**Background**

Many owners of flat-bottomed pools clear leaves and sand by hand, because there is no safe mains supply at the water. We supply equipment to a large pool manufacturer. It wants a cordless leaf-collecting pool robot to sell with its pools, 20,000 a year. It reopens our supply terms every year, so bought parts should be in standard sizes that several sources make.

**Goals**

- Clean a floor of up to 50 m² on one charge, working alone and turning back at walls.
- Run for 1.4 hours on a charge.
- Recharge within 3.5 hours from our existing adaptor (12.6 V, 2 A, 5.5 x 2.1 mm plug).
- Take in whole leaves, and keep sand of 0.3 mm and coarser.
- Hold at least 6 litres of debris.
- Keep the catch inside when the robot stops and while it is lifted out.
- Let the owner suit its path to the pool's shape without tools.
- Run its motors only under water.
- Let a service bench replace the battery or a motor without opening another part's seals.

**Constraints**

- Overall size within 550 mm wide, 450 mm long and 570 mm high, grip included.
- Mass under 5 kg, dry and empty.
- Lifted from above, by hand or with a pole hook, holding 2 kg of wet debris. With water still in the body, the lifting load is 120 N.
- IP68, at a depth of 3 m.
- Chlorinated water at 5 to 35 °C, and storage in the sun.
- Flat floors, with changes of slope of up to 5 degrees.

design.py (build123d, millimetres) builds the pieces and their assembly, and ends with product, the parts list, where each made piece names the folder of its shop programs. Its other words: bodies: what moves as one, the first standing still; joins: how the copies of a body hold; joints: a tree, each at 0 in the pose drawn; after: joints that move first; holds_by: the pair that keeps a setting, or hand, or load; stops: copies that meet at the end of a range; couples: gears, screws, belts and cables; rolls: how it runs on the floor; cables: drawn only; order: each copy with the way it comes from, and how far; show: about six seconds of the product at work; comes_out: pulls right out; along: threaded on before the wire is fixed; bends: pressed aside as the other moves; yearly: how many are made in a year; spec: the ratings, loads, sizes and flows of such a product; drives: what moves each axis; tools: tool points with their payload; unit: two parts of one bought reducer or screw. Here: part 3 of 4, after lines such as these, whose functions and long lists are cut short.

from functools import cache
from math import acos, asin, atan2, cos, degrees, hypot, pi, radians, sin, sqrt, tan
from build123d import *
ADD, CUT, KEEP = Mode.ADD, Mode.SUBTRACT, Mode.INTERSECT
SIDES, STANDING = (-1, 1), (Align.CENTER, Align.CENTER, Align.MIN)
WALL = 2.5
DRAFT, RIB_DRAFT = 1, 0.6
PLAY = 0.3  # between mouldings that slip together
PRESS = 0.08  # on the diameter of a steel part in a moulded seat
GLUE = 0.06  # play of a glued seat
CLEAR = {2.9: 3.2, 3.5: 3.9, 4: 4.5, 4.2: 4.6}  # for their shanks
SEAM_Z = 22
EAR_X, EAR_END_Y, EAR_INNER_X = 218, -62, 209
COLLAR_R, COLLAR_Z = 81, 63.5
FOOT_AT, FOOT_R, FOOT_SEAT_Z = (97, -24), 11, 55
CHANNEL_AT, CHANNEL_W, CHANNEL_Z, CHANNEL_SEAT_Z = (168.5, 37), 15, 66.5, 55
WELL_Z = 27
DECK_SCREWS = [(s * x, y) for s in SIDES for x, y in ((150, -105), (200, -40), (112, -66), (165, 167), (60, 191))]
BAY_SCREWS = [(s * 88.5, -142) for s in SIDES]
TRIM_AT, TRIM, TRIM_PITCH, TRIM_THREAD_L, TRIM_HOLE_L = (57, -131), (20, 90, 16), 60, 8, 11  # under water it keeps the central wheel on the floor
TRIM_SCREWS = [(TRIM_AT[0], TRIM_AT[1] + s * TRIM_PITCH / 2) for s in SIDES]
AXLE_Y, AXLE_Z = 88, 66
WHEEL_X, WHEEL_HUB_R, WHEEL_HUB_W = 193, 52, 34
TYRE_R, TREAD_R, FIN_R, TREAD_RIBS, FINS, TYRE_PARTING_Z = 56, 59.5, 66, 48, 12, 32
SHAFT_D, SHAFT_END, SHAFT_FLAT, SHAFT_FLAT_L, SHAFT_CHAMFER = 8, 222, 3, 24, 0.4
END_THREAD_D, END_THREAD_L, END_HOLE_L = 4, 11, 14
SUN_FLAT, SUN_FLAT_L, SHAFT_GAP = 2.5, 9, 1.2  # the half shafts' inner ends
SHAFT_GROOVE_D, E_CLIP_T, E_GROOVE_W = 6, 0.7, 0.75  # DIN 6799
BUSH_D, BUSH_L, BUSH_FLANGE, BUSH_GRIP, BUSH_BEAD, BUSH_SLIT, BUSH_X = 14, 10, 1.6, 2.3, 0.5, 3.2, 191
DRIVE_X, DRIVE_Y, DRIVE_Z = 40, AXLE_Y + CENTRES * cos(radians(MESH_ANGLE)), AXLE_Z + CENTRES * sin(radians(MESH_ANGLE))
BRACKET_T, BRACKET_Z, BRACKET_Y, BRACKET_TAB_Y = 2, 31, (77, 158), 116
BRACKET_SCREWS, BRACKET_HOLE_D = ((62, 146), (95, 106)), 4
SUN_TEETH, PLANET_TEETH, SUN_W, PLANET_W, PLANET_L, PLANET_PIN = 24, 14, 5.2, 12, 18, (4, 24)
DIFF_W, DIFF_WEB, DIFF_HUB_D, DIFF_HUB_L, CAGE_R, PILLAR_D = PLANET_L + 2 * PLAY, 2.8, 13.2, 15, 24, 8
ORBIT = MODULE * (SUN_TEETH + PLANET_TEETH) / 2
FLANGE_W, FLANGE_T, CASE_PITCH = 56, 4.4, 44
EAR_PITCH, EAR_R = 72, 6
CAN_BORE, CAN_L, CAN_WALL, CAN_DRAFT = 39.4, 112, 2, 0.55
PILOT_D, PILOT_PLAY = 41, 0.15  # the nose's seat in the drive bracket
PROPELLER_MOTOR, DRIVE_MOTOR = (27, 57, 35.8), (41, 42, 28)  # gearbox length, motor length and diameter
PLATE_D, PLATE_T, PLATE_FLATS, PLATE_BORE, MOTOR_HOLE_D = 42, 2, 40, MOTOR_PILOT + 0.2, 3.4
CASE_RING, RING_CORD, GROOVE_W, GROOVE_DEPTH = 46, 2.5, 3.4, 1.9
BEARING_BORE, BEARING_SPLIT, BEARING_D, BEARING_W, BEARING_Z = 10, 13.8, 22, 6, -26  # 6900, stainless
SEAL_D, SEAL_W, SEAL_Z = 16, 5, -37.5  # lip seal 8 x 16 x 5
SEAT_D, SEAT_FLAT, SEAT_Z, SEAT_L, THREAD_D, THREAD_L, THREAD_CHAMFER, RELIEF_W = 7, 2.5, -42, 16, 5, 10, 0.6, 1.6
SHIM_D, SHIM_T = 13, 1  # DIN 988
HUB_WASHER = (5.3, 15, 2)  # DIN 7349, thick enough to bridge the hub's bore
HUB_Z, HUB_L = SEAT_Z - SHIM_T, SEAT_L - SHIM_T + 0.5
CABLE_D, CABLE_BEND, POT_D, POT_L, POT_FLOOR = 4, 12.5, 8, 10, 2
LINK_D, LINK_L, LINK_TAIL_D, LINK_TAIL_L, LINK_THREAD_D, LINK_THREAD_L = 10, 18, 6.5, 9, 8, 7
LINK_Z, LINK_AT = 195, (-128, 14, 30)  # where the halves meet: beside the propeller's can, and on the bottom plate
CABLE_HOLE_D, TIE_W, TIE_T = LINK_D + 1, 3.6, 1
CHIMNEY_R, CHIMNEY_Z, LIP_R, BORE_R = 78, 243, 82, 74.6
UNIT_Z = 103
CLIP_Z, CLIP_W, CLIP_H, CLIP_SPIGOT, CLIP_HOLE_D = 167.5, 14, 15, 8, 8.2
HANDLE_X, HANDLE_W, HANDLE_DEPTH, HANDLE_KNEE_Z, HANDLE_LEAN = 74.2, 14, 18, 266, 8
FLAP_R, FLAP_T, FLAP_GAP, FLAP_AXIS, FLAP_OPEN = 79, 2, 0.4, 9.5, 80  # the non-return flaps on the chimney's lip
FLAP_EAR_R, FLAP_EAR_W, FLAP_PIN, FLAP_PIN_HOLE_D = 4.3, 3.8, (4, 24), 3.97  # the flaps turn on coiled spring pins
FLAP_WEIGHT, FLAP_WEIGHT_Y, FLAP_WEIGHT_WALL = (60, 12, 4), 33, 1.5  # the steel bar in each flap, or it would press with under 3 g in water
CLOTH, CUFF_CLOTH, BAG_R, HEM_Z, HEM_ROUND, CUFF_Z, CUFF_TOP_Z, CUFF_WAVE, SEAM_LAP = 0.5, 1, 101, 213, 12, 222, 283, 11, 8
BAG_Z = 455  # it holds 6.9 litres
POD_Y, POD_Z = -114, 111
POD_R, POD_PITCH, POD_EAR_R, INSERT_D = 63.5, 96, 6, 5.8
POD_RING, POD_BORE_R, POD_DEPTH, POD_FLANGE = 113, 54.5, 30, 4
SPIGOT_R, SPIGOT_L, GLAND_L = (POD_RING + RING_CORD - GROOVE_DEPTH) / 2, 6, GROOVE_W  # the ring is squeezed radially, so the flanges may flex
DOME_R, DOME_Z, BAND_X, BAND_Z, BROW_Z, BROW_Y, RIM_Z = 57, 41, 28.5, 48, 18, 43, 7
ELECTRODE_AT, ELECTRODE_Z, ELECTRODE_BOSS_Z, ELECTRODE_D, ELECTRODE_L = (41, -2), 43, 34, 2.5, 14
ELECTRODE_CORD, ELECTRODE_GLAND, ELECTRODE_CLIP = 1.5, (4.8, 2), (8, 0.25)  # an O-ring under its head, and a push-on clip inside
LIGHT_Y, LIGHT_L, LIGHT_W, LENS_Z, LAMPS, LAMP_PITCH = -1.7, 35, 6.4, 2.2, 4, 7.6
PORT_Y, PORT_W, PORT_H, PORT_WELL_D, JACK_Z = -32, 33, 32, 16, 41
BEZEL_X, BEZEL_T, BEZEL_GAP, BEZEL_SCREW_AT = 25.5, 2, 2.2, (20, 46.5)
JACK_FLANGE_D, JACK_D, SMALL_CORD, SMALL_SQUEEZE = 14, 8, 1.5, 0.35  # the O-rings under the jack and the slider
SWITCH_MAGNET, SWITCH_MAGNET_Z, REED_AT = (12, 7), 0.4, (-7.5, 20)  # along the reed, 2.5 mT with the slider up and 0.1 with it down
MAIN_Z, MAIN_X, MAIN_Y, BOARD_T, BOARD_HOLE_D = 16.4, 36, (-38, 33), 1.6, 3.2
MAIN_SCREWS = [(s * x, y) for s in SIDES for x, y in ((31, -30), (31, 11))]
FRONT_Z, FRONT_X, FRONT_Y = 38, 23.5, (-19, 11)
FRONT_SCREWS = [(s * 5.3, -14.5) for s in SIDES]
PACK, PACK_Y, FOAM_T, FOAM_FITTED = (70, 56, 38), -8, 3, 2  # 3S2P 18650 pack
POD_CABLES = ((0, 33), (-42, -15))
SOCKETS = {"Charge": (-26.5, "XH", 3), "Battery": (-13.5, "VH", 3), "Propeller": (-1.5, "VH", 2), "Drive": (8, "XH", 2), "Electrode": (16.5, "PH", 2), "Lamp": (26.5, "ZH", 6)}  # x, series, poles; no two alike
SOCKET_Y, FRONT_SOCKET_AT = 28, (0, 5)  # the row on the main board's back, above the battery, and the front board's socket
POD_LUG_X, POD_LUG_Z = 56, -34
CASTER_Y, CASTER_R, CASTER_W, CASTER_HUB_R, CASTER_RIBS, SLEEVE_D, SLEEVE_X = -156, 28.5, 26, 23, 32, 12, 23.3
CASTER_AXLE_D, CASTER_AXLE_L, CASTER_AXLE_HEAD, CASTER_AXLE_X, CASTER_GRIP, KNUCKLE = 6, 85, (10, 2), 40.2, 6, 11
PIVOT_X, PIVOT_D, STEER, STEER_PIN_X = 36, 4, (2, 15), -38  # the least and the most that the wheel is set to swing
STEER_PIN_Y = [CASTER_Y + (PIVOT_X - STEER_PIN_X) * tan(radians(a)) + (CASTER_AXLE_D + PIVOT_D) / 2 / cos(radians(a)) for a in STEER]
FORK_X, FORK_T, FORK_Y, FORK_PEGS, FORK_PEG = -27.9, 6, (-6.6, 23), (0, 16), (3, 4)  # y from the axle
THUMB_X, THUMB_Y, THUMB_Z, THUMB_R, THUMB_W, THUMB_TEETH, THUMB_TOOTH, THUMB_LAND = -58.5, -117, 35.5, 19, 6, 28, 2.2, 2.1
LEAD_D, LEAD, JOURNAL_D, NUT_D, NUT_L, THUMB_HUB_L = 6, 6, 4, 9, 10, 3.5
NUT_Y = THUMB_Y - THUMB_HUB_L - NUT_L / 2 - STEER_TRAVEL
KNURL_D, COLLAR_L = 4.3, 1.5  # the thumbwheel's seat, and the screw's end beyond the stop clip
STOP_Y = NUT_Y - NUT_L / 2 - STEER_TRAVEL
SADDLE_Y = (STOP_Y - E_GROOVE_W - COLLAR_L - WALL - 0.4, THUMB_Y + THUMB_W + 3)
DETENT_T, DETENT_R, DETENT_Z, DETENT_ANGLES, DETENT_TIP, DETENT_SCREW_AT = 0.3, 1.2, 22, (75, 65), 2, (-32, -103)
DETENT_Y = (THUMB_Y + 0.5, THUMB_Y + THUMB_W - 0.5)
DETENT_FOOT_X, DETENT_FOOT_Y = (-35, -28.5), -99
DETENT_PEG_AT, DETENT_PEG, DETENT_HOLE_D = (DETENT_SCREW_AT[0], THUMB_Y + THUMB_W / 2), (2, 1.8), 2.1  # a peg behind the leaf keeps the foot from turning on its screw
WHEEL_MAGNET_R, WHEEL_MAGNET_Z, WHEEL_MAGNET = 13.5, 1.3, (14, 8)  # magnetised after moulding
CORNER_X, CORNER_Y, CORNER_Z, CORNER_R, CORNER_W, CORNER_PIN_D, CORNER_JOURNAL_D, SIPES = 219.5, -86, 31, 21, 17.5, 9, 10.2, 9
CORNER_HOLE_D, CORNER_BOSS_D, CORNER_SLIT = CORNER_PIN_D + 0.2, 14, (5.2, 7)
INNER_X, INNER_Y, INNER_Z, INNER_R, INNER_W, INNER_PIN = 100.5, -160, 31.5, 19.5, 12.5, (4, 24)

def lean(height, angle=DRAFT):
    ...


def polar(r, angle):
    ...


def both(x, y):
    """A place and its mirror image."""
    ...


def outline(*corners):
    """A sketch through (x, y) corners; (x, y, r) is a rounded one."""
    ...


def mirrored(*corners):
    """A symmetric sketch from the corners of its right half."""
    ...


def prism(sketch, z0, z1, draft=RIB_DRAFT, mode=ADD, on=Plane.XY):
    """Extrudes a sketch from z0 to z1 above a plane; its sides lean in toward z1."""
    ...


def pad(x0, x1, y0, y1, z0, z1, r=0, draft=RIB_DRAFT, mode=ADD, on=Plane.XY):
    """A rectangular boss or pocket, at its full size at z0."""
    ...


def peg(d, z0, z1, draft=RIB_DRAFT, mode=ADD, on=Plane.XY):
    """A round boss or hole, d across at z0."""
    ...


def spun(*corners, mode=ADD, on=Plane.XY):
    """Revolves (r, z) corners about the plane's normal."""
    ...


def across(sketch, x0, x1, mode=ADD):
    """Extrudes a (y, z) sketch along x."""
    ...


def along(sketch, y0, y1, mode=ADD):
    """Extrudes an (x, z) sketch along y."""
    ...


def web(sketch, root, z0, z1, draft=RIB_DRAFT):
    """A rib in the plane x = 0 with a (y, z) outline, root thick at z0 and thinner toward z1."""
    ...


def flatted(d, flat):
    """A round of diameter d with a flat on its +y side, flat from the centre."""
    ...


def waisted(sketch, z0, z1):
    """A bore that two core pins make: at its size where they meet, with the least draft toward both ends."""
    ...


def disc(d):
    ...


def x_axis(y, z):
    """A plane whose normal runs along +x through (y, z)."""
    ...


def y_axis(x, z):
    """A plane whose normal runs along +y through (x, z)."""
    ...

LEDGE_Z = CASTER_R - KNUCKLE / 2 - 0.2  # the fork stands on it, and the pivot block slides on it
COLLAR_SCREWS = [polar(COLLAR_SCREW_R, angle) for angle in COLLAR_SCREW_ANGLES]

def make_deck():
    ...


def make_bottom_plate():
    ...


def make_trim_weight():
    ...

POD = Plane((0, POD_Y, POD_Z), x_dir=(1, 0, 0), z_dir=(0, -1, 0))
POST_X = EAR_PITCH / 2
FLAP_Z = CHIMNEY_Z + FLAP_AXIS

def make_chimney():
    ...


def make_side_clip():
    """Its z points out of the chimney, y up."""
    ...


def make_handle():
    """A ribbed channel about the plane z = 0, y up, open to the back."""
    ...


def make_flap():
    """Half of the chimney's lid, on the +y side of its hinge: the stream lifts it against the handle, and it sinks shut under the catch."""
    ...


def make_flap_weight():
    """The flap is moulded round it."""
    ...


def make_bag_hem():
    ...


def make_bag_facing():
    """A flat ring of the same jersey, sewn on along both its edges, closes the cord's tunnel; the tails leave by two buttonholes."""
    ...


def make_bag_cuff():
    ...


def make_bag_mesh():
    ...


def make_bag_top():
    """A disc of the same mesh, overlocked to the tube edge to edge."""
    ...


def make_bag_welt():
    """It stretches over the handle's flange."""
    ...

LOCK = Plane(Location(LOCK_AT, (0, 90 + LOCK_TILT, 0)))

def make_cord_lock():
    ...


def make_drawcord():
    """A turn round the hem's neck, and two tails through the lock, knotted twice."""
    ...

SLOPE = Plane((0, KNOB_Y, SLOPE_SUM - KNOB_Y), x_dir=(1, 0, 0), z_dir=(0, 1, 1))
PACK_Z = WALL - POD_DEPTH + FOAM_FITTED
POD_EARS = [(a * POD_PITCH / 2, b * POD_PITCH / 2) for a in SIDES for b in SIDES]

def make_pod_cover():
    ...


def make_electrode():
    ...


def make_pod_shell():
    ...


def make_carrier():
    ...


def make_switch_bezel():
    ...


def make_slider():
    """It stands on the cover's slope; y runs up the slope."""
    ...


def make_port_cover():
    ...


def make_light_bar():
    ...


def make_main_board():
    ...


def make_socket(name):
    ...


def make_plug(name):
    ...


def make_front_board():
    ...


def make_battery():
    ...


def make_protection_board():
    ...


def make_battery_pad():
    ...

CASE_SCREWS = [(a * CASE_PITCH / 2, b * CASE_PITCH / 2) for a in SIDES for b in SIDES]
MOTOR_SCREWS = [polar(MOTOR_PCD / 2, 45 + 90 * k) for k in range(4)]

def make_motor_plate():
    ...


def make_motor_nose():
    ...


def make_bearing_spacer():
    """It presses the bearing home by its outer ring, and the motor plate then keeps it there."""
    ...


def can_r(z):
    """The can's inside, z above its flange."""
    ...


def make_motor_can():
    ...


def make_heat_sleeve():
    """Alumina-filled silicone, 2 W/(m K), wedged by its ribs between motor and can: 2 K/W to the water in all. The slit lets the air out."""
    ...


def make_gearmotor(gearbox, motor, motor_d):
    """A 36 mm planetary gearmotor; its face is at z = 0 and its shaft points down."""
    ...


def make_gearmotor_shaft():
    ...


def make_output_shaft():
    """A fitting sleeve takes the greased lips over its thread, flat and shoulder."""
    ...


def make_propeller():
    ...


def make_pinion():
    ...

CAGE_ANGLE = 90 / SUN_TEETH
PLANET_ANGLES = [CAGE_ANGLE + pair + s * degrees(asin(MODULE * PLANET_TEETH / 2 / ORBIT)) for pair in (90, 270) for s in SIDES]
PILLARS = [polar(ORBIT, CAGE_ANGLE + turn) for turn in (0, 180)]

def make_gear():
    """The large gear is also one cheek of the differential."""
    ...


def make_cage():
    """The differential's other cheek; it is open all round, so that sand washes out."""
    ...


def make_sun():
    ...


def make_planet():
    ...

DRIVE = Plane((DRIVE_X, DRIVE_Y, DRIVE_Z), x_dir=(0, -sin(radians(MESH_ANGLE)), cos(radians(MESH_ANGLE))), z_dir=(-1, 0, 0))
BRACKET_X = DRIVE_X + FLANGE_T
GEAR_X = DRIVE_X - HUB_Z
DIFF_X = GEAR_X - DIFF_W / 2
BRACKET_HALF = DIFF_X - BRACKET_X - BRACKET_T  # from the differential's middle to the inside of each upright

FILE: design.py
GROOVE_X = (DIFF_W - SHAFT_GAP) / 2 + DIFF_HUB_L + 0.2  # from a half shaft's inner end to its clip
LONG_SHAFT_L, SHORT_SHAFT_L = (SHAFT_END + s * DIFF_X - SHAFT_GAP / 2 for s in (1, -1))


def bracket_holes():
    """(y, z, diameter) of each hole for the motor unit; the first takes the nose's pilot, and fixes the gears' centres within 0.15."""
    on_unit = [(0, 0, PILOT_D)] + [(x, y, 8.5) for x, y in CASE_SCREWS] + [(x, 0, CLEAR[4]) for x, _ in both(EAR_PITCH / 2, 0)]
    return [(*tuple(DRIVE.from_local_coords((x, y, 0)))[1:], d) for x, y, d in on_unit]


def tab_corners(bottom):
    y0, top = BRACKET_Y[0], AXLE_Z + 12
    return [(y0, bottom), (BRACKET_TAB_Y, bottom), (BRACKET_TAB_Y, AXLE_Z - 18), (AXLE_Y + 11, top, 8), (y0, top, 8)]


def foot_corners():
    """The foot's free edge, as (x, y)."""
    return [(BRACKET_SCREWS[0][0] + 7, BRACKET_Y[1]), (DIFF_X + BRACKET_HALF - 12, BRACKET_TAB_Y)]


def bracket_corners(bottom):
    (y0, y1), top = BRACKET_Y, DRIVE_Z + 40
    return [(y0, bottom), (y1, bottom), (y1, DRIVE_Z - 20), (y1 + 5, DRIVE_Z - 12), (y1 + 5, DRIVE_Z + 12, 6), (y1 - 22, top, 8), (y0 + 20, top, 8), (y0 + 8, DRIVE_Z + 12), (y0 + 8, DRIVE_Z - 8), (y0, DRIVE_Z - 16)]


def make_drive_bracket():
    """A U: the tall upright carries the motor unit, and each upright a bush."""
    t, x0, x1, z = BRACKET_T, BRACKET_X, DIFF_X + BRACKET_HALF + BRACKET_T, BRACKET_Z
    (y0, y1), top = BRACKET_Y, z + 2 * t + 1
    with BuildPart() as bracket:
        along(outline((x0, top), (x0, z, 2 * t), (x1, z, 2 * t), (x1, top), (x1 - t, top), (x1 - t, z + t, t), (x0 + t, z + t, t), (x0 + t, top)), y0, y1)
        prism(outline((x0, y0), (x0, y1), *foot_corners(), (x1, BRACKET_TAB_Y), (x1, y0)), z, top, 0, KEEP)
        across(outline(*bracket_corners(z + 2 * t)), x0, x0 + t)
        across(outline(*tab_corners(z + 2 * t)), x1 - t, x1)
        for hole_y, hole_z, d in bracket_holes():
            peg(d, x0 - 1, x0 + t + 1, 0, CUT, x_axis(hole_y, hole_z))
        peg(BUSH_D, x0 - 1, x1 + 1, 0, CUT, x_axis(AXLE_Y, AXLE_Z))
        with Locations(*BRACKET_SCREWS):
            peg(BRACKET_HOLE_D, z - 1, z + t + 1, 0, CUT)
    return bracket.part


def make_bush():
    """The slit lets it close to snap in; the shaft then keeps it open."""
    r, bore_r = BUSH_D / 2, SHAFT_D / 2 + 0.1
    with BuildPart() as bush:
        spun((bore_r + 0.4, BUSH_FLANGE), (r + 2.5, BUSH_FLANGE), (r + 2.5, 0), (r - 0.02, 0), (r - 0.02, -BUSH_GRIP), (r + BUSH_BEAD, -BUSH_GRIP), (r + BUSH_BEAD, -BUSH_GRIP - 0.6),
             (r - 0.6, -BUSH_GRIP - 3), (r - 1.2, -BUSH_L), (bore_r + 0.4, -BUSH_L), (bore_r + lean(BUSH_L, RIB_DRAFT), 0.3 - BUSH_L), (bore_r, 0), (bore_r, BUSH_FLANGE - 0.4))
        prism(mirrored((BUSH_SLIT / 2 - 0.1, 0), (BUSH_SLIT / 2 + 0.3, BUSH_D)), -BUSH_L, BUSH_FLANGE, 0, CUT)
    return bush.part


def half_shaft(length):
    """Along x from its end in the differential, with both flats up."""
    with BuildPart() as shaft:
        peg(SHAFT_D, 0, length, 0, on=Plane.YZ)
        chamfer(shaft.edges().filter_by(GeomType.CIRCLE), SHAFT_CHAMFER)
        pad(-1, SUN_FLAT_L, -5, 5, SUN_FLAT, 5, draft=0, mode=CUT)
        pad(length - SHAFT_FLAT_L, length + 1, -5, 5, SHAFT_FLAT, 5, draft=0, mode=CUT)
        spun((SHAFT_GROOVE_D / 2, GROOVE_X), (SHAFT_D, GROOVE_X), (SHAFT_D, GROOVE_X + E_GROOVE_W), (SHAFT_GROOVE_D / 2, GROOVE_X + E_GROOVE_W), mode=CUT, on=Plane.YZ)
        r, core = END_THREAD_D / 2, END_THREAD_D / 2 - 0.35  # M4
        spun((0, 0), (r, 0), (r, -END_THREAD_L), (core, -END_THREAD_L), (core, -END_HOLE_L), (0, -END_HOLE_L - 1), mode=CUT, on=Plane.YZ.offset(length))
    return shaft.part


def make_long_shaft():
    return half_shaft(LONG_SHAFT_L)


def make_short_shaft():
    return half_shaft(SHORT_SHAFT_L)


# ---------------------------------------------------------------- wheels and rollers; z runs outward along the axle

WHEEL_SEAT_Z = SHAFT_END - WHEEL_X  # the shaft's end


@cache
def make_wheel_hub():
    r, w = WHEEL_HUB_R, WHEEL_HUB_W
    with BuildPart() as hub:
        spun((0, WHEEL_SEAT_Z + 3), (16, WHEEL_SEAT_Z + 3), (24, w - 8), (r - 14, w - 8), (r - 7, w), (r - lean(w, RIB_DRAFT), w), (r, 0), (r - WALL, 0), (r - WALL - lean(w, RIB_DRAFT), w - WALL), (r - 6, w - WALL),
             (r - 13, w - 8 - WALL), (23, w - 8 - WALL), (15, WHEEL_SEAT_Z + 0.4), (7.2, WHEEL_SEAT_Z + 0.4), (6.8, 0), (0, 0))
        with BuildPart():
            with PolarLocations(0, 6, 30):
                pad(5.5, r - 1.5, -1, 1, w - 1, 6)
            spun((0, WHEEL_SEAT_Z + 2), (15.5, WHEEL_SEAT_Z + 2), (23.5, w - 9), (r - 13.5, w - 9), (r - 6.5, w - 1), (r, w - 1), (r, 0), (0, 0), mode=KEEP)
        prism(flatted(SHAFT_D + 0.04, SHAFT_FLAT + 0.02), WHEEL_SEAT_Z, 0, -0.52, CUT)
        peg(SHAFT_D + 0.7, 0, WHEEL_SEAT_Z - SHAFT_FLAT_L + 0.5, mode=CUT)
        Hole(2.2)
    return hub.part


@cache
def make_tyre():
    r, w, face, widest = WHEEL_HUB_R, WHEEL_HUB_W, WHEEL_HUB_W + WALL, TYRE_PARTING_Z
    rib = outline((TYRE_R - 1, 2), (TREAD_R - 0.3, 2, 1), (TREAD_R, widest), (TREAD_R - 0.1, face + 3, 2), (r + 0.5, face + 3, 1), (r - 2, face - 0.5), (TYRE_R - 1, face - 0.5))
    fin = outline((TYRE_R - 1, 2), (TREAD_R - 0.3, 2, 1), (TREAD_R - 0.1, 17, 4), (FIN_R - 0.1, 25, 5), (FIN_R, widest), (FIN_R - 0.2, face + 10.5, 2.5), (r + 1.5, face + 10.5, 4), (r - 3, face - 0.5),
                  (TYRE_R - 1, face - 0.5))
    blades = []
    for profile, half in ((rib, 0.95), (fin, 1.1)):
        with BuildPart() as blade:
            along(profile, -2, 2)
            along_radius = mirrored((half - lean(widest, RIB_DRAFT), 0), (half, widest), (half - lean(widest, RIB_DRAFT), 2 * widest))
            across(along_radius, 0, FIN_R + 1, KEEP)
        blades.append(blade.part)
    with BuildPart() as tyre:
        spun((r, 0), (TYRE_R - 0.3, 0, 1), (TYRE_R, widest), (TYRE_R - 0.05, face, 1.5), (r - 5, face), (r - 5, w), (r - lean(w, RIB_DRAFT), w))
        add([Rot(0, 0, 360 * k / TREAD_RIBS) * blades[k % (TREAD_RIBS // FINS) == 0] for k in range(TREAD_RIBS)])
    return tyre.part

@cache
def make_central_hub():
    r, half, sleeve = CASTER_HUB_R, CASTER_W / 2, SLEEVE_D / 2
    with BuildPart() as hub:
        spun((0, 0), (r + 1, 0), (r + 0.9, 1.2), (r, 1.4), (r - 0.2, half + 0.4), (r - 2.4, half + 0.4), (r - 2.7, 1.3), (sleeve + 0.3, 1.3), (sleeve, SLEEVE_X, 0.6), (0, SLEEVE_X))
        with PolarLocations(0, 6, 0):
            add(Rot(0, 0, -90) * web(outline((sleeve - 1, 0), (r - 1.5, 0), (r - 1.5, half), (sleeve + 3, half + 0.4), (sleeve - 0.2, half + 6), (sleeve - 1, half + 6)), 1.8, 0, SLEEVE_X))
        mirror(about=Plane.XY)
        with Locations((0, WHEEL_MAGNET_R)):  # socket of the wall sensor's magnet
            d, top = WHEEL_MAGNET[0], WHEEL_MAGNET_Z + WHEEL_MAGNET[1]
            peg(d + 3.2, 0, top + 1.2, DRAFT)
            peg(d, WHEEL_MAGNET_Z, top, 0, CUT)
            peg(d - 3, top + 1.2, top, DRAFT, CUT)  # left by the pin that holds it in the mould
        peg(CASTER_AXLE_D - PRESS, -CASTER_GRIP / 2, CASTER_GRIP / 2, 0, CUT)  # the axle turns with the wheel
        for s in SIDES:
            peg(CASTER_AXLE_D - PRESS, s * CASTER_GRIP / 2, s * SLEEVE_X, -RIB_DRAFT, CUT)
    return hub.part


@cache
def make_central_tyre():
    r, half = CASTER_HUB_R, CASTER_W / 2
    with BuildPart() as tyre:
        spun((r + 1, 0), (CASTER_R, 0), (CASTER_R, half, 3), (r - lean(half, 1) + 0.02, half), (r, 1.4), (r + 0.9, 1.2))
        mirror(about=Plane.XY)
        with PolarLocations(CASTER_R, CASTER_RIBS, 180 / CASTER_RIBS):
            prism(outline((0.5, -1.2), (0.5, 1.2), (-1.2, 0.6), (-1.2, -0.6)), -half - 1, half + 1, 0, CUT)
    return tyre.part


@cache
def make_corner_roller():
    """Its middle is at z = 0."""
    r, half, bore_r = CORNER_R, CORNER_W / 2, CORNER_JOURNAL_D / 2 + 0.15
    with BuildPart() as roller:
        spun((bore_r + 0.08, 1.2 - half), (bore_r + 2.4, 1.2 - half), (bore_r + 2.6, -1.3), (r - 4.2, -1.3), (r - 4, -half), (r - 0.4, -half, 3), (r, 0), (r - 0.4, half, 3), (r - 4, half), (r - 4.2, 1.3),
             (bore_r + 2.6, 1.3), (bore_r + 2.5, half - 4), (bore_r + 0.05, half - 4), (bore_r, 0))
        for way in SIDES:  # tread notches that run out toward the middle
            notch = Solid.make_loft([Wire.make_polygon([(r + 0.5, -wide, z), (r + 0.5, wide, z), (r - deep, 0, z)]) for z, wide, deep in ((way * 0.5, 0.2, -0.2), (way * (half + 0.5), 1.6, 1.6))])
            with PolarLocations(0, SIPES, 90 / SIPES * way):
                add(notch, mode=CUT)
    return roller.part


CORNER_PIN_L = CORNER_X + CORNER_W - 3.8 - EAR_INNER_X  # from under the head to the barbs


def make_corner_pin():
    """A split snap pin along x, its head at x = 0; the barbs stand out along y."""
    r, journal, end = CORNER_PIN_D / 2, CORNER_JOURNAL_D / 2, -CORNER_PIN_L
    shoulder, (slit_w, slit_l) = end + CORNER_X + 1.05 - EAR_INNER_X, CORNER_SLIT
    with BuildPart() as pin:
        spun((0, 2.3), (journal + 1.8, 2, 0.6), (journal + 1.8, 0.1), (journal, 0), (journal, shoulder + 0.3), (r, shoulder), (r, end), (r + 0.6, end - 0.05), (r + 0.6, end - 0.8), (r - 0.8, end - 3.3), (0, end - 3.4), on=Plane.YZ)
        with BuildPart(mode=CUT):
            pad(end - 5, end + 0.5, -6, 6, -6, 6, draft=0)
            with BuildSketch() as oval:
                Ellipse(r + 0.7, r - 0.05)
            across(oval.sketch, end - 6, end, CUT)
            peg(2 * r, end, end + 1, 0, CUT, Plane.YZ)
        for way in SIDES:
            pad(end - 5, end + slit_l, -slit_w / 2, slit_w / 2, way * (journal + 0.5), 0, 1.5, 1, CUT)
            pad(end + slit_l + 2.5, -1, -1.3, 1.3, way * (journal + 0.5), way * 1.2, 1.1, 2, CUT)
    return pin.part


def make_inner_roller():
    r, half, bore_r = INNER_R, INNER_W / 2, INNER_PIN[0] / 2 + 0.12
    with BuildPart() as roller:
        with BuildSketch(Plane.XZ):
            with BuildLine():
                ThreePointArc((r - 6, -half), (r, 0), (r - 6, half))
                Polyline((r - 6, half), (r - 6.3, 1.3), (bore_r + 2.5, 1.3), (bore_r + 2.3, half), (bore_r, half), (bore_r, -half), (bore_r + 2.3, -half), (bore_r + 2.5, -1.3), (r - 6.3, -1.3), (r - 6, -half))
            make_face()
        revolve(axis=Axis.Z)
    return roller.part


# ---------------------------------------------------------------- path setting
# The axle swings about its right end, and its left end rolls under the fork's roof. Going forward, that end trails back to the pin
# which the thumbwheel sets, and the robot curves at a radius of 7 to 0.9 m; in reverse it rolls to the fork's crotch, and the robot runs straight.


def knuckle(x0, x1):
    """A block round the axle, along x: round at its sides, flat where it slides."""
    r = KNUCKLE / 2
    peg(KNUCKLE + 0.8, x0, x1, 0, on=Plane.YZ)
    pad(min(x0, x1) - 1, max(x0, x1) + 1, -9, 9, -r, r, draft=0, mode=KEEP)


def axle_corners():
    r, (head_d, head_t) = CASTER_AXLE_D / 2, CASTER_AXLE_HEAD
    return [(0, -CASTER_AXLE_L), (r - 0.6, -CASTER_AXLE_L), (r, 1 - CASTER_AXLE_L), (r, -0.2), (r + 0.2, 0), (head_d / 2, 0), (head_d / 2, head_t - 0.6), (head_d / 2 - 0.6, head_t), (0, head_t)]


def make_central_axle():
    """z = 0 is under its head; the knurl is drawn at its mean diameter."""
    with BuildPart() as axle:
        spun(*axle_corners())
    return axle.part


def make_pivot_block():
    """The axle runs in it; the origin is on the axle, at the central wheel's middle."""
    x0, x1, r = SLEEVE_X + 0.2, CASTER_AXLE_X - 0.2, CASTER_AXLE_D / 2 + 0.12
    with BuildPart() as block:
        knuckle(x0, x1)
        with Locations((PIVOT_X, 0)):
            for way in SIDES:
                spun((0, way * 4), (PIVOT_D / 2, way * 4), (PIVOT_D / 2, way * 9.4), (PIVOT_D / 2 - 0.5, way * 10), (0, way * 10))
        spun((0, x0), (r, x0), (r, x1 - 0.5), (r + 0.5, x1), (0, x1), mode=CUT, on=Plane.YZ)
    return block.part


def make_steering_fork():
    """It stands still in the side of the wheel's slot, open to the rear; the origin is on the axle."""
    (y0, y1), (d, length), r, half = FORK_Y, FORK_PEG, CASTER_AXLE_D / 2, CASTER_R - LEDGE_Z
    roof, floor = r + 0.02, -r - 0.25
    jaws = outline((y0, -half), (y1, -half), (y1, floor - 0.6), (y1 - 1, floor), (-r, floor, 2), (-r, roof, 2), (y1 - 1, roof), (y1, roof + 0.6), (y1, half), (y0, half))
    with BuildPart() as fork:
        for s in SIDES:
            prism(jaws, 0, s * FORK_T / 2, on=Plane.YZ)
        with Locations(*[(0, y, -half) for y in FORK_PEGS]):
            spun((0, 1), (d / 2, 1), (d / 2, 0.5 - length), (d / 2 - 0.5, -length), (0, -length))
    return fork.part


def make_nut_carrier():
    """Its pin stands behind the axle; the origin is the middle of the lead nut."""
    x, y, r, half = STEER_PIN_X - THUMB_X, sum(STEER_PIN_Y) / 2 - NUT_Y, NUT_D / 2 + 2, NUT_L / 2
    with BuildPart() as carrier:
        peg(2 * r, -half, half, 0, on=y_axis(0, 0))
        prism(outline((5, half), (5, -half), (x - 3, y - 3.2, 2), (x + 3.2, y - 3.2, 2), (x + 3.2, y + 4, 3), (10, half)), 0, -3, DRAFT)
        with Locations((x, y)):
            spun((0, -1), (PIVOT_D / 2, -1), (PIVOT_D / 2, -9.5), (PIVOT_D / 2 - 0.5, -10), (0, -10))
        pad(-1.55, 1.55, -half, half, -NUT_D / 2 - 0.5, SEAM_Z - 2 - THUMB_Z)
        peg(NUT_D - PRESS, -half - 1, half + 1, 0, CUT, y_axis(0, 0))
    return carrier.part


def make_lead_nut():
    with BuildPart() as nut:  # drawn at its knurl's mean diameter, without the thread
        Cylinder(NUT_D / 2, NUT_L)
        Hole(LEAD_D / 2 + 0.05)
    return nut.part


def make_lead_screw():
    """Its z is the robot's y; the thread lies between the stop clip and the thumbwheel, so that neither stop loads a saddle."""
    groove, back = STOP_Y - E_GROOVE_W, THUMB_Y - THUMB_HUB_L
    with BuildPart() as screw:
        peg(JOURNAL_D, SADDLE_Y[0] - 1, SADDLE_Y[1] + WALL + 1, 0)
        peg(LEAD_D, groove - COLLAR_L, groove, 0)
        peg(LEAD_D, STOP_Y, back, 0)
        peg(KNURL_D, back, THUMB_Y + THUMB_W + 2.6, 0)  # a diamond knurl, drawn at its mean diameter
    return screw.part


@cache
def make_thumbwheel():
    """Its z is the robot's y, from the front face."""
    root = THUMB_R - THUMB_TOOTH
    with BuildPart() as wheel:
        with BuildSketch() as teeth:
            Circle(root)
            with PolarLocations(0, THUMB_TEETH, 180 / THUMB_TEETH):
                add(outline((root - 0.5, -1.45), (THUMB_R, -THUMB_LAND / 2), (THUMB_R, THUMB_LAND / 2), (root - 0.5, 1.45)))
        prism(teeth.sketch, 0, THUMB_W, 0)
        peg(2 * (root - 2), THUMB_W, WALL, DRAFT, CUT)
        peg(9, 1, THUMB_W + 2.6)
        peg(9, 1, -THUMB_HUB_L)
        waisted(disc(KNURL_D - PRESS), -THUMB_HUB_L, THUMB_W + 2.6)
    return wheel.part


def detent_path():
    """The detent's middle line as (x, z): the toe of its foot, the heel, the nose and the tip."""
    rise, fold = DETENT_ANGLES
    r, z = DETENT_R + DETENT_T / 2, DETENT_Z + DETENT_T / 2
    gap = THUMB_R * sin(pi / THUMB_TEETH) - THUMB_LAND / 2 * cos(pi / THUMB_TEETH)  # half the opening between two teeth
    centre = Vector(THUMB_X + THUMB_R * cos(pi / THUMB_TEETH) + sqrt((DETENT_R + DETENT_T) ** 2 - gap**2) - 0.03, THUMB_Z)
    nose = centre + Vector(*polar(r / cos(radians(fold / 2)), 270 - rise - fold / 2))
    heel = Vector(nose.X + (nose.Y - z) / tan(radians(rise)), z)
    tip = nose + Vector(*polar(r * tan(radians(fold / 2)) + DETENT_TIP, 180 - rise - fold))
    return Vector(DETENT_FOOT_X[1], z), heel, nose, tip


def make_detent_spring():
    rise, fold = DETENT_ANGLES
    corners = list(zip(detent_path(), (0, 0, rise, rise + fold), (0, rise, fold, 0)))  # place, angle turned so far, bend

    def face(side, radius):
        shifts = [Vector(*polar(side * DETENT_T / 2 / cos(radians(bend / 2)), 90 - turned - bend / 2)) for _, turned, bend in corners]
        return [((at + shift).X, (at + shift).Y, radius if bend else 0) for (at, _, bend), shift in zip(corners, shifts)]

    with BuildPart() as leaf:
        along(outline(*face(-1, DETENT_R + DETENT_T), *face(1, DETENT_R)[::-1]), *DETENT_Y)
        pad(*DETENT_FOOT_X, DETENT_Y[0], DETENT_FOOT_Y, DETENT_Z, DETENT_Z + DETENT_T, draft=0)
        with Locations(DETENT_SCREW_AT):
            peg(CLEAR[2.9], DETENT_Z - 1, DETENT_Z + 1, 0, CUT)
        with Locations(DETENT_PEG_AT):
            peg(DETENT_HOLE_D, DETENT_Z - 1, DETENT_Z + 1, 0, CUT)
    return leaf.part


# ---------------------------------------------------------------- standard parts


@cache
def make_screw(d, length, head_d, head_h, pointed=False):
    """A pan head screw with a cross recess."""
    tip = 0.8 * d if pointed else 0.12 * d
    with BuildPart() as screw:
        spun((0, -length), (0.1 * d if pointed else 0.38 * d, -length), (d / 2, tip - length), (d / 2, 0), (head_d / 2, 0), (head_d / 2, head_h, 0.45 * head_h), (0, head_h))
        with PolarLocations(0, 2, 0, 180):
            pad(-0.26 * head_d, 0.26 * head_d, -0.1 * d, 0.1 * d, head_h + 0.1, 0.4 * head_h, draft=0, mode=CUT)
    return screw.part


def make_tapping_screw(d, length):
    return make_screw(d, length, round(1.9 * d, 1), round(0.83 * d, 1), True)


def make_ring(bore_d, outside_d, height):
    with BuildPart() as ring:
        Cylinder(outside_d / 2, height, align=STANDING)
        if bore_d:
            Hole(bore_d / 2)
    return ring.part


def make_dowel(d, length):
    end = d / 10
    with BuildPart() as pin:
        spun((0, 0), (d / 2 - end, 0), (d / 2, end), (d / 2, length - end), (d / 2 - end, length), (0, length))
    return pin.part


def make_spring_pin(d, length):
    """ISO 8750, as fitted; its coils are drawn as one wall."""
    with BuildPart() as pin:
        add(make_dowel(d, length))
        Hole(0.3 * d)
    return pin.part


def make_nut(d, flats, height, collar=0):
    with BuildPart() as nut:
        with BuildSketch():
            RegularPolygon(flats / 2, 6, major_radius=False)
        extrude(amount=height)
        if collar:
            peg(0.94 * flats, height, height + collar, 15)
        Hole(d / 2)
    return nut.part


def make_e_clip(groove_d, outside_d, mouth):
    """DIN 6799, open toward +x."""
    with BuildPart() as clip:
        add(make_ring(groove_d, outside_d, E_CLIP_T))
        pad(0, outside_d, -mouth / 2, mouth / 2, 0, E_CLIP_T, draft=0, mode=CUT)
    return clip.part


def make_push_on_clip():
    """Its cone bites on the pin; the slots between its teeth are left out."""
    (d, t), r = ELECTRODE_CLIP, ELECTRODE_D / 2 - 0.02
    with BuildPart() as clip:
        spun((d / 2, 0), (d / 2, t), (r + 1.3, t), (r, 0.7 + t), (r, 0.7), (r + 1.2, 0))
    return clip.part


def make_o_ring(bore_d, cord):
    with BuildPart() as ring:
        Torus((bore_d + cord) / 2, cord / 2)
    return ring.part


def make_lip_seal():
    r, out = SHAFT_D / 2, SEAL_D / 2 + 0.04
    with BuildPart() as seal:
        spun((r - 0.04, 0.6), (r + 1.2, 0), (r + 1.5, SEAL_W - 1.2), (out - 1.2, SEAL_W - 1.2), (out - 1.2, 0), (out, 0), (out, SEAL_W), (r + 0.3, SEAL_W), (r - 0.04, 1.4))
    return seal.part


def make_cable_seal():
    """The resin in a potting well, from the wet face inward; it seals the cable and anchors it."""
    with BuildPart() as resin:
        peg(POT_D - GLUE, 0, POT_L)
        Hole(CABLE_D / 2)
    return resin.part


def make_link(male):
    """Half of an M8 connector, from the mating face to the tail that is moulded on its cable."""
    r, tail, end = LINK_D / 2, LINK_TAIL_D / 2, LINK_L + LINK_TAIL_L
    with BuildPart() as link:
        spun((0, 0), (r - 0.4, 0), (r, 0.4), (r, LINK_L, 0.6), (tail, LINK_L), (tail, LINK_L + 3), (tail - 0.5, end), (CABLE_D / 2, end), (CABLE_D / 2, LINK_L), (0, LINK_L))
        if male:
            peg(LINK_THREAD_D, 0, -LINK_THREAD_L, 0)
        else:
            peg(LINK_THREAD_D, 0, LINK_THREAD_L + 1.5, 0, CUT)
    return link.part


LINK_Y = -can_r(LINK_Z - LINK_L - UNIT_Z) - CAN_WALL - LINK_D / 2  # it lies against the propeller's can
TIE_Z = LINK_Z + (LINK_L - TIE_W) / 2


def make_cable_tie():
    """Round the propeller's can and its plug."""
    r = can_r(TIE_Z - UNIT_Z - 1) + CAN_WALL
    with BuildPart() as tie:
        for grow, mode in ((TIE_T, ADD), (0, CUT)):
            angle = degrees(asin((r - LINK_D / 2) / LINK_Y))
            (x0, y0), (x1, y1) = polar(r + grow, angle), polar(LINK_D / 2 + grow, angle)
            with BuildSketch(mode=Mode.PRIVATE) as loop:
                with BuildLine():
                    ThreePointArc((x0, y0), (0, r + grow), (-x0, y0))
                    Line((-x0, y0), (-x1, LINK_Y + y1))
                    ThreePointArc((-x1, LINK_Y + y1), (0, LINK_Y - LINK_D / 2 - grow), (x1, LINK_Y + y1))
                    Line((x1, LINK_Y + y1), (x0, y0))
                make_face()
            prism(loop.sketch, 0, TIE_W, 0, mode)
        pad(-2.5, 2.5, r + TIE_T / 2, r + 4.5, -0.8, TIE_W + 0.8, draft=0)
    return tie.part


def make_insert():
    """A flanged brass insert; z = 0 is under its flange."""
    with BuildPart() as insert:  # drawn at its knurl's mean diameter
        peg(INSERT_D, 0, -7)
        peg(7.2, 0, 0.8, 0)
        with PolarLocations(3.8, 18):
            peg(0.9, 0, 1, 0, CUT)
        Hole(2)
    return insert.part


def make_jack():
    with BuildPart() as jack:
        spun((0, -13), (3.25, -13), (3.25, -8), (JACK_D / 2, -8), (JACK_D / 2, 0), (JACK_FLANGE_D / 2, 0), (JACK_FLANGE_D / 2, 2), (2.9, 2), (2.9, -7), (1, -7), (1, 1), (0, 1))
    return jack.part


# ---------------------------------------------------------------- assembly

DOWN = Rot(180, 0, 0)
IN_POD, PROPELLER_UNIT, DRIVE_UNIT = POD.location, Pos(0, 0, UNIT_Z), DRIVE.location
UNITS = (PROPELLER_UNIT, DRIVE_UNIT)
ON_SLOPE = IN_POD * SLOPE.location
CASTER = Pos(0, CASTER_Y, CASTER_R)


def outward(side, x, y, z):
    """A place on one side, with z outward along x and y up."""
    return Plane((side * x, y, z), x_dir=(0, side, 0), z_dir=(side, 0, 0)).location


DIFFERENTIAL = outward(-1, -GEAR_X, AXLE_Y, AXLE_Z)  # z runs from the large gear to the cage


def between_cheeks(angle, r, left):
    """The place of a sun or planet, whose teeth start at the right or the left cheek."""
    turn = angle * (1 + SUN_TEETH / PLANET_TEETH) + 180 + 180 / PLANET_TEETH if r else 0
    return DIFFERENTIAL * Pos(*polar(r, angle), DIFF_W / 2) * Rot(0, 0, turn) * Rot(0, 180 * left, 0) * Pos(0, 0, -PLANET_L / 2)


if __name__ == "__main__":
    wheels = [outward(s, WHEEL_X, AXLE_Y, AXLE_Z) for s in SIDES]
    side_clip, motor_nose, motor_can, motor_plate, output_shaft = make_side_clip(), make_motor_nose(), make_motor_can(), make_motor_plate(), make_output_shaft()
    bush, corner_pin, inner_roller, lip_seal, insert, motor_shaft = make_bush(), make_corner_pin(), make_inner_roller(), make_lip_seal(), make_insert(), make_gearmotor_shaft()
    small_screw, short_screw, long_screw, foot_screw = make_tapping_screw(2.9, 9.5), make_tapping_screw(3.5, 13), make_tapping_screw(3.5, 16), make_tapping_screw(4.2, 16)
    m3, m4 = make_screw(3, 6, 5.6, 2.4), make_screw(4, 12, 8, 3.1)
    case_ring, resin = make_o_ring(CASE_RING, RING_CORD), make_cable_seal()
    links = [Pos(0, LINK_Y, LINK_Z), outward(1, *LINK_AT)]
    on_board = {name: IN_POD * Pos(x, SOCKET_Y, MAIN_Z) * DOWN for name, (x, *_) in SOCKETS.items()}
    ring_z, nut_z = RING_CORD / 2 - GROOVE_DEPTH, HUB_Z - HUB_L - HUB_WASHER[2]

    assembly = Compound(children=[
        Pos() * make_bottom_plate(),  # Bottom plate-1
        Pos() * make_deck(),  # Deck-1
        Pos() * make_chimney(),  # Chimney-1
        Rot(90, 0, 0) * make_handle(),  # Handle-1
        *[Pos(0, 0, CHIMNEY_Z) * Rot(0, 0, turn) * make_flap() for turn in (180, 0)],  # Flap
        *[Pos(0, 0, CHIMNEY_Z) * Rot(0, 0, turn) * Pos(0, FLAP_WEIGHT_Y, FLAP_T) * make_flap_weight() for turn in (180, 0)],  # Flap weight
        *[outward(s, HANDLE_X - FLAP_PIN[1], 0, FLAP_Z) * make_spring_pin(*FLAP_PIN) for s in SIDES],  # Flap pin
        *[outward(s, CHIMNEY_R, 0, CLIP_Z) * side_clip for s in SIDES],  # Side clip
        *[outward(s, CHIMNEY_R + 1, 0, CLIP_Z) * long_screw for s in SIDES],  # Clip screw
        *[Pos(x, y, FOOT_SEAT_Z - WALL) * DOWN * foot_screw for x, y in both(*FOOT_AT)],  # Foot screw
        *[Pos(x, y, COLLAR_Z - WALL) * DOWN * short_screw for x, y in COLLAR_SCREWS],  # Collar screw
        *[Pos(x, y, WELL_Z - WALL) * DOWN * short_screw for x, y in DECK_SCREWS],  # Deck screw
        *[Pos(x, y, SEAM_Z - 2) * DOWN * short_screw for x, y in BAY_SCREWS],  # Deck screw
        *[Pos(x, y, CHANNEL_SEAT_Z) * long_screw for x, y in both(*CHANNEL_AT)],  # Shoulder screw
        Pos(*TRIM_AT, SEAM_Z) * make_trim_weight(),  # Trim weight-1
        *[Pos(x, y, SEAM_Z - WALL) * DOWN * make_screw(4, 8, 8, 3.1) for x, y in TRIM_SCREWS],  # Trim screw
        Pos() * make_bag_hem(),  # Bag hem-1
        Pos(0, 0, HEM_Z) * make_bag_facing(),  # Bag facing-1
        Pos() * make_bag_cuff(),  # Bag cuff-1
        Pos() * make_bag_mesh(),  # Bag mesh-1
        Pos(0, 0, BAG_Z) * make_bag_top(),  # Bag top-1
        Pos(0, 0, BAG_Z + CLOTH) * make_bag_welt(),  # Bag welt-1
        Pos() * make_drawcord(),  # Drawcord-1
        LOCK.location * make_cord_lock(),  # Cord lock-1

        IN_POD * make_pod_shell(),  # Pod shell-1
        IN_POD * make_pod_cover(),  # Pod cover-1
        IN_POD * Pos(0, 0, -GLAND_L / 2) * make_o_ring(POD_RING, RING_CORD),  # Pod O-ring-1
        *[IN_POD * Pos(x, y, RIM_Z + 1) * insert for x, y in POD_EARS],  # Insert
        *[IN_POD * Pos(x, y, -POD_FLANGE) * DOWN * m4 for x, y in POD_EARS],  # Pod screw
        *[outward(s, POD_LUG_X + PLAY + WALL, POD_Y - POD_LUG_Z, POD_Z) * small_screw for s in SIDES],  # Hood screw
        *[IN_POD * Pos(x, y, ELECTRODE_Z) * make_electrode() for x, y in both(*ELECTRODE_AT)],  # Electrode
        *[IN_POD * Pos(x, y, ELECTRODE_Z - ELECTRODE_GLAND[1] / 2 - 0.1) * make_o_ring(ELECTRODE_D, ELECTRODE_CORD) for x, y in both(*ELECTRODE_AT)],  # Electrode O-ring
        *[IN_POD * Pos(x, y, ELECTRODE_BOSS_Z) * DOWN * make_push_on_clip() for x, y in both(*ELECTRODE_AT)],  # Electrode clip
        IN_POD * make_carrier(),  # Carrier-1
        IN_POD * Pos(0, 0, MAIN_Z) * make_main_board(),  # Main board-1
        on_board["Charge"] * make_socket("Charge"),  # Charge socket-1
        on_board["Charge"] * make_plug("Charge"),  # Charge plug-1
        on_board["Battery"] * make_socket("Battery"),  # Battery socket-1
        on_board["Battery"] * make_plug("Battery"),  # Battery plug-1
        on_board["Propeller"] * make_socket("Propeller"),  # Propeller socket-1
        on_board["Propeller"] * make_plug("Propeller"),  # Propeller plug-1
        on_board["Drive"] * make_socket("Drive"),  # Drive socket-1
        on_board["Drive"] * make_plug("Drive"),  # Drive plug-1
        on_board["Electrode"] * make_socket("Electrode"),  # Electrode socket-1
        on_board["Electrode"] * make_plug("Electrode"),  # Electrode plug-1
        on_board["Lamp"] * make_socket("Lamp"),  # Lamp socket-1
        on_board["Lamp"] * make_plug("Lamp"),  # Lamp plug-1
        IN_POD * Pos(0, 0, FRONT_Z) * make_front_board(),  # Front board-1
        *[IN_POD * Pos(x, y, MAIN_Z) * DOWN * small_screw for x, y in MAIN_SCREWS],  # Board screw
        *[IN_POD * Pos(x, y, FRONT_Z + BOARD_T) * small_screw for x, y in FRONT_SCREWS],  # Board screw
        IN_POD * Pos(0, LIGHT_Y, FRONT_Z + BOARD_T) * make_light_bar(),  # Light bar-1
        IN_POD * Pos(0, PACK_Y, PACK_Z - FOAM_FITTED) * make_battery_pad(),  # Battery pad-1
        IN_POD * Pos(0, PACK_Y, PACK_Z) * make_battery(),  # Battery-1
        IN_POD * Pos(0, PACK_Y + PACK[1] / 2, PACK_Z + PACK[2] / 2) * make_protection_board(),  # Protection board-1
        IN_POD * Pos(0, PORT_Y, JACK_Z) * make_jack(),  # Charging jack-1
        IN_POD * Pos(0, PORT_Y, JACK_Z - (SMALL_CORD - SMALL_SQUEEZE) / 2) * make_o_ring(JACK_D, SMALL_CORD),  # Jack O-ring-1
        IN_POD * Pos(0, PORT_Y, JACK_Z - WALL) * DOWN * make_nut(8, 13, 4),  # Jack nut-1
        IN_POD * Pos(0, PORT_Y, BAND_Z) * make_port_cover(),  # Port cover-1
        IN_POD * make_switch_bezel(),  # Switch bezel-1
        *[IN_POD * Pos(x, y, BROW_Z + 2) * small_screw for x, y in both(*BEZEL_SCREW_AT)],  # Bezel screw
        ON_SLOPE * make_slider(),  # Slider-1
        ON_SLOPE * Pos(0, 0, SWITCH_MAGNET_Z) * make_ring(0, *SWITCH_MAGNET),  # Switch magnet-1
        ON_SLOPE * Pos(0, 0, (SMALL_CORD - SMALL_SQUEEZE) / 2) * make_o_ring(SWITCH_MAGNET[0], SMALL_CORD),  # Friction ring-1
        *[IN_POD * Pos(x, y, -POD_DEPTH) * resin for x, y in POD_CABLES],  # Cable seal

        *[u * Pos(0, 0, CAN_L + CAN_WALL) * DOWN * resin for u in UNITS],  # Cable seal
        *[place * make_link(True) for place in links],  # Cable plug
        *[place * DOWN * make_link(False) for place in links],  # Cable socket
        Pos(0, 0, TIE_Z) * make_cable_tie(),  # Cable tie-1
        *[u * motor_nose for u in UNITS],  # Motor nose
        *[u * motor_can for u in UNITS],  # Motor can
        *[u * Pos(0, 0, ring_z) * case_ring for u in UNITS],  # Can O-ring
        *[u * Pos(x, y, -FLANGE_T) * DOWN * long_screw for u in UNITS for x, y in CASE_SCREWS],  # Can screw
        *[u * Pos(0, 0, -PLATE_T) * motor_plate for u in UNITS],  # Motor plate
        *[u * Pos(x, y, -PLATE_T) * DOWN * m3 for u in UNITS for x, y in MOTOR_SCREWS],  # Motor screw
        PROPELLER_UNIT * make_gearmotor(*PROPELLER_MOTOR),  # Propeller motor-1
        PROPELLER_UNIT * motor_shaft,  # Propeller motor shaft-1
        PROPELLER_UNIT * make_heat_sleeve(),  # Heat sleeve-1
        DRIVE_UNIT * make_gearmotor(*DRIVE_MOTOR),  # Drive motor-1
        DRIVE_UNIT * motor_shaft,  # Drive motor shaft-1
        *[u * output_shaft for u in UNITS],  # Output shaft
        *[u * Pos(0, 0, BEARING_Z) * make_ring(BEARING_SPLIT, BEARING_D, BEARING_W) for u in UNITS],  # Bearing outer ring
        *[u * Pos(0, 0, BEARING_Z) * make_ring(BEARING_BORE, BEARING_SPLIT, BEARING_W) for u in UNITS],  # Bearing inner ring
        *[u * Pos(0, 0, BEARING_Z + BEARING_W) * make_bearing_spacer() for u in UNITS],  # Bearing spacer
        *[u * Pos(0, 0, SEAL_Z + k * SEAL_W) * lip_seal for u in UNITS for k in (0, 1)],  # Lip seal
        *[u * Pos(0, 0, HUB_Z) * make_ring(SEAT_D + 0.05, SHIM_D, SHIM_T) for u in UNITS],  # Shim
        *[u * Pos(0, 0, nut_z) * make_ring(*HUB_WASHER) for u in UNITS],  # Shaft washer
        *[u * Pos(0, 0, nut_z) * DOWN * make_nut(5, 8, 4.7, 1.5) for u in UNITS],  # Shaft nut
        PROPELLER_UNIT * Pos(0, 0, HUB_Z) * make_propeller(),  # Propeller-1
        *[PROPELLER_UNIT * Pos(x, y, -FLANGE_T) * DOWN * long_screw for x, y in both(POST_X, 0)],  # Strut screw

        DRIVE_UNIT * Pos(0, 0, HUB_Z) * make_pinion(),  # Pinion-1
        Pos() * make_drive_bracket(),  # Drive bracket-1
        *[DRIVE_UNIT * Pos(x, y, 0) * m4 for x, y in both(EAR_PITCH / 2, 0)],  # Drive screw
        *[DRIVE_UNIT * Pos(x, y, -FLANGE_T - BRACKET_T) * DOWN * make_nut(4, 7, 3.2, 1.8) for x, y in both(EAR_PITCH / 2, 0)],  # Drive nut
        *[Pos(x, y, BRACKET_Z + BRACKET_T) * short_screw for x, y in BRACKET_SCREWS],  # Bracket screw
        DIFFERENTIAL * make_gear(),  # Gear-1
        DIFFERENTIAL * Pos(0, 0, DIFF_W) * Rot(0, 0, CAGE_ANGLE) * Rot(0, 180, 0) * make_cage(),  # Cage-1
        *[DIFFERENTIAL * Pos(x, y, -DIFF_WEB) * DOWN * long_screw for x, y in PILLARS],  # Cage screw
        *[between_cheeks(0, 0, left) * make_sun() for left in (1, 0)],  # Sun
        *[between_cheeks(angle, ORBIT, k % 2) * make_planet() for k, angle in enumerate(PLANET_ANGLES)],  # Planet
        *[DIFFERENTIAL * Pos(*polar(ORBIT, angle), (DIFF_W - PLANET_PIN[1]) / 2) * make_dowel(*PLANET_PIN) for angle in PLANET_ANGLES],  # Planet pin

        Pos(DIFF_X - SHAFT_GAP / 2, AXLE_Y, AXLE_Z) * Rot(0, 0, 180) * make_long_shaft(),  # Long shaft-1
        Pos(DIFF_X + SHAFT_GAP / 2, AXLE_Y, AXLE_Z) * make_short_shaft(),  # Short shaft-1
        *[outward(s, s * DIFF_X + SHAFT_GAP / 2 + GROOVE_X, AXLE_Y, AXLE_Z) * Rot(0, 0, -90) * make_e_clip(SHAFT_GROOVE_D, 12, 5.26) for s in SIDES],  # Shaft clip
        *[outward(s, BUSH_X, AXLE_Y, AXLE_Z) * Rot(0, 0, 90) * bush for s in SIDES],  # Bush
        *[outward(-s, -s * DIFF_X - BRACKET_HALF, AXLE_Y, AXLE_Z) * Rot(0, 0, 90) * bush for s in SIDES],  # Bush
        *[w * make_wheel_hub() for w in wheels],  # Wheel hub
        *[w * make_tyre() for w in wheels],  # Tyre
        *[w * Pos(0, 0, WHEEL_SEAT_Z + 3) * make_ring(4.3, 9, 0.8) for w in wheels],  # Wheel washer
        *[w * Pos(0, 0, WHEEL_SEAT_Z + 3.8) * m4 for w in wheels],  # Wheel screw

        outward(1, 0, CASTER_Y, CASTER_R) * make_central_hub(),  # Central hub-1
        outward(1, 0, CASTER_Y, CASTER_R) * make_central_tyre(),  # Central tyre-1
        outward(1, WHEEL_MAGNET_Z, CASTER_Y, CASTER_R + WHEEL_MAGNET_R) * make_ring(0, *WHEEL_MAGNET),  # Wheel magnet-1
        outward(1, CASTER_AXLE_X, CASTER_Y, CASTER_R) * make_central_axle(),  # Central axle-1
        CASTER * make_pivot_block(),  # Pivot block-1
        CASTER * Pos(FORK_X, 0) * make_steering_fork(),  # Steering fork-1
        Pos(THUMB_X, NUT_Y, THUMB_Z) * make_nut_carrier(),  # Nut carrier-1
        y_axis(THUMB_X, THUMB_Z).location * Pos(0, 0, NUT_Y) * make_lead_nut(),  # Lead nut-1
        y_axis(THUMB_X, THUMB_Z).location * make_lead_screw(),  # Lead screw-1
        y_axis(THUMB_X, THUMB_Z).location * Pos(0, 0, STOP_Y - E_CLIP_T) * Rot(0, 0, 90) * make_e_clip(JOURNAL_D, 9, 3.34),  # Stop clip-1
        y_axis(THUMB_X, THUMB_Z).location * Pos(0, 0, THUMB_Y) * make_thumbwheel(),  # Thumbwheel-1
        Pos() * make_detent_spring(),  # Detent spring-1
        Pos(*DETENT_SCREW_AT, DETENT_Z + DETENT_T) * make_tapping_screw(2.9, 6.5),  # Detent screw-1

        *[outward(s, CORNER_X + CORNER_W / 2, CORNER_Y, CORNER_Z) * make_corner_roller() for s in SIDES],  # Corner roller
        *[Pos(s * (EAR_INNER_X + CORNER_PIN_L), CORNER_Y, CORNER_Z) * Rot(0, 0, 90 - 90 * s) * Rot(90, 0, 0) * corner_pin for s in SIDES],  # Corner pin
        *[outward(s, INNER_X, INNER_Y, INNER_Z) * inner_roller for s in SIDES],  # Inner roller
        *[outward(s, INNER_X - INNER_PIN[1] / 2, INNER_Y, INNER_Z) * make_dowel(*INNER_PIN) for s in SIDES],  # Roller pin
    ])


GREY, BLACK, LIME, STEEL = "#b9bcc4 plastic", "#1a1a1b plastic", "#cdd63a plastic", "stainless steel"
CANVAS, MESH = "#c4c7cb fabric", "#a6a6a8 clear fabric"


def made(name, material, finish, **more):
    return {name: {"folder": name.lower().replace(" ", "_"), "material": material, "finish": finish, **more}}


def copies(name, *numbers):
    return [f"{name}-{n}" for n in numbers]


def in_pod(x, y, z):
    return list(POD.from_local_coords((x, y, z)))


MOTOR_THREADS = [{"male": False, "d": 3, "pitch": 0.5, "from": [x, y, 0], "to": [x, y, 6]} for x, y in MOTOR_SCREWS]
PROPELLER_GEARMOTOR = "planetary gearmotor 36 mm, 555 brushed motor 12 V 33 W with 90 C thermal cut-out, 3.7:1, 1500 rpm, 0.14 N m"
DRIVE_GEARMOTOR = "planetary gearmotor 36 mm, 385 brushed motor 12 V 7 W, 100:1, 60 rpm, 0.65 N m"
GEARING = ("acetal (POM)", "white plastic")  # it runs wet, where nylon would swell
LEAD_SET = "lead screw rod T6 x 6 lead, stainless steel 316, and bronze nut, both from stock"  # finished to our drawing: the rod's ends turned, grooved and knurled, the nut turned and knurled

PIECES = {
    **made("Bottom plate", "ASA", GREY), **made("Deck", "ASA", GREY), **made("Chimney", "ASA", GREY),
    **made("Handle", "PP-GF30", "#6f7176 plastic"), **made("Flap", "PP-GF30", "#6f7176 plastic"), **made("Flap weight", "stainless steel 316", STEEL), **made("Side clip", "acetal (POM)", BLACK),
    # The bag is polyester: woven cuff and mesh, jersey for hem and facing, neoprene-backed jersey for the welt
    **made("Bag hem", "fabric", CANVAS), **made("Bag facing", "fabric", CANVAS), **made("Bag cuff", "fabric", CANVAS),
    **made("Bag mesh", "fabric", MESH), **made("Bag top", "fabric", MESH), **made("Bag welt", "fabric", CANVAS),
    **made("Pod shell", "ABS", "#94a322 plastic"), **made("Pod cover", "PC", "#262c0a clear"), **made("Electrode", "stainless steel 316", STEEL),
    **made("Carrier", "ABS", BLACK), **made("Switch bezel", "ASA", "#303032 plastic"), **made("Slider", "ASA", "#0c0c0c plastic"),
    **made("Port cover", "TPE", "#16181a rubber"), **made("Light bar", "acrylic", "#b4ffb0 plastic"), **made("Battery pad", "foam", "black foam"),
    **made("Main board", "FR4", "green"), **made("Front board", "FR4", "black"),
    **made("Motor nose", "ABS", BLACK), **made("Motor can", "ABS", BLACK), **made("Motor plate", "stainless steel 304", STEEL),
    **made("Bearing spacer", "ABS", BLACK), **made("Heat sleeve", "silicone", "#8f969c rubber"),
    **made("Output shaft", "stainless steel 316", STEEL, threads=[{"male": True, "d": THREAD_D, "pitch": 0.8, "from": [0, 0, SEAT_Z - SEAT_L - RELIEF_W], "to": [0, 0, SEAT_Z - SEAT_L - THREAD_L]}]),
    **made("Propeller", "PP-GF30", BLACK),
    **made("Pinion", *GEARING), **made("Gear", *GEARING), **made("Cage", *GEARING), **made("Sun", *GEARING), **made("Planet", *GEARING),
    **made("Drive bracket", "stainless steel 316", STEEL), **made("Bush", "acetal (POM)", BLACK),
    **made("Long shaft", "stainless steel 316", STEEL), **made("Short shaft", "stainless steel 316", STEEL), **made("Trim weight", "stainless steel 316", STEEL),
    **made("Wheel hub", "PP-GF30", BLACK), **made("Tyre", "TPE", "#19191a rubber"), **made("Central hub", "PP", LIME), **made("Central tyre", "TPE", "#19191a rubber"),
    **made("Central axle", "stainless steel 316", STEEL), **made("Pivot block", "acetal (POM)", LIME), **made("Steering fork", "acetal (POM)", LIME),
    **made("Nut carrier", "acetal (POM)", BLACK), **made("Thumbwheel", "acetal (POM)", BLACK), **made("Detent spring", "stainless spring steel 301", STEEL, flexible=True),
    **made("Corner roller", "PP", "#262627 plastic"), **made("Corner pin", "acetal (POM)", LIME), **made("Inner roller", "TPE", "#1f1f1f rubber"),

    "Drawcord": {"bought": "braided polyester cord 3 mm x 700", "material": "cord", "finish": "black fabric", "grams": 4},
    "Cord lock": {"bought": "cord lock clip with spring, two holes, for 3 mm cord", "material": "acetal (POM)", "finish": BLACK, "grams": 2},
    "Battery": {"bought": "lithium-ion battery pack 3S2P 18650, 11.1 V 6000 mAh, with thermistor and leads", "finish": "#2a5fb0 plastic", "grams": 285},
    "Protection board": {"bought": "3S lithium protection board 12.6 V 10 A with balancing and temperature cut-off", "finish": "green plastic", "grams": 6},
    "Charging jack": {"bought": "sealed panel DC jack 5.5 x 2.1, IP68, M8 x 1", "finish": BLACK, "grams": 4, "threads": [{"male": True, "d": JACK_D, "pitch": 1, "from": [0, 0, 0], "to": [0, 0, -8]}]},
    "Jack nut": {"bought": "ISO4035 M8x1"}, "Jack O-ring": {"bought": f"ORING {JACK_D}x{SMALL_CORD}", "material": "silicone"},
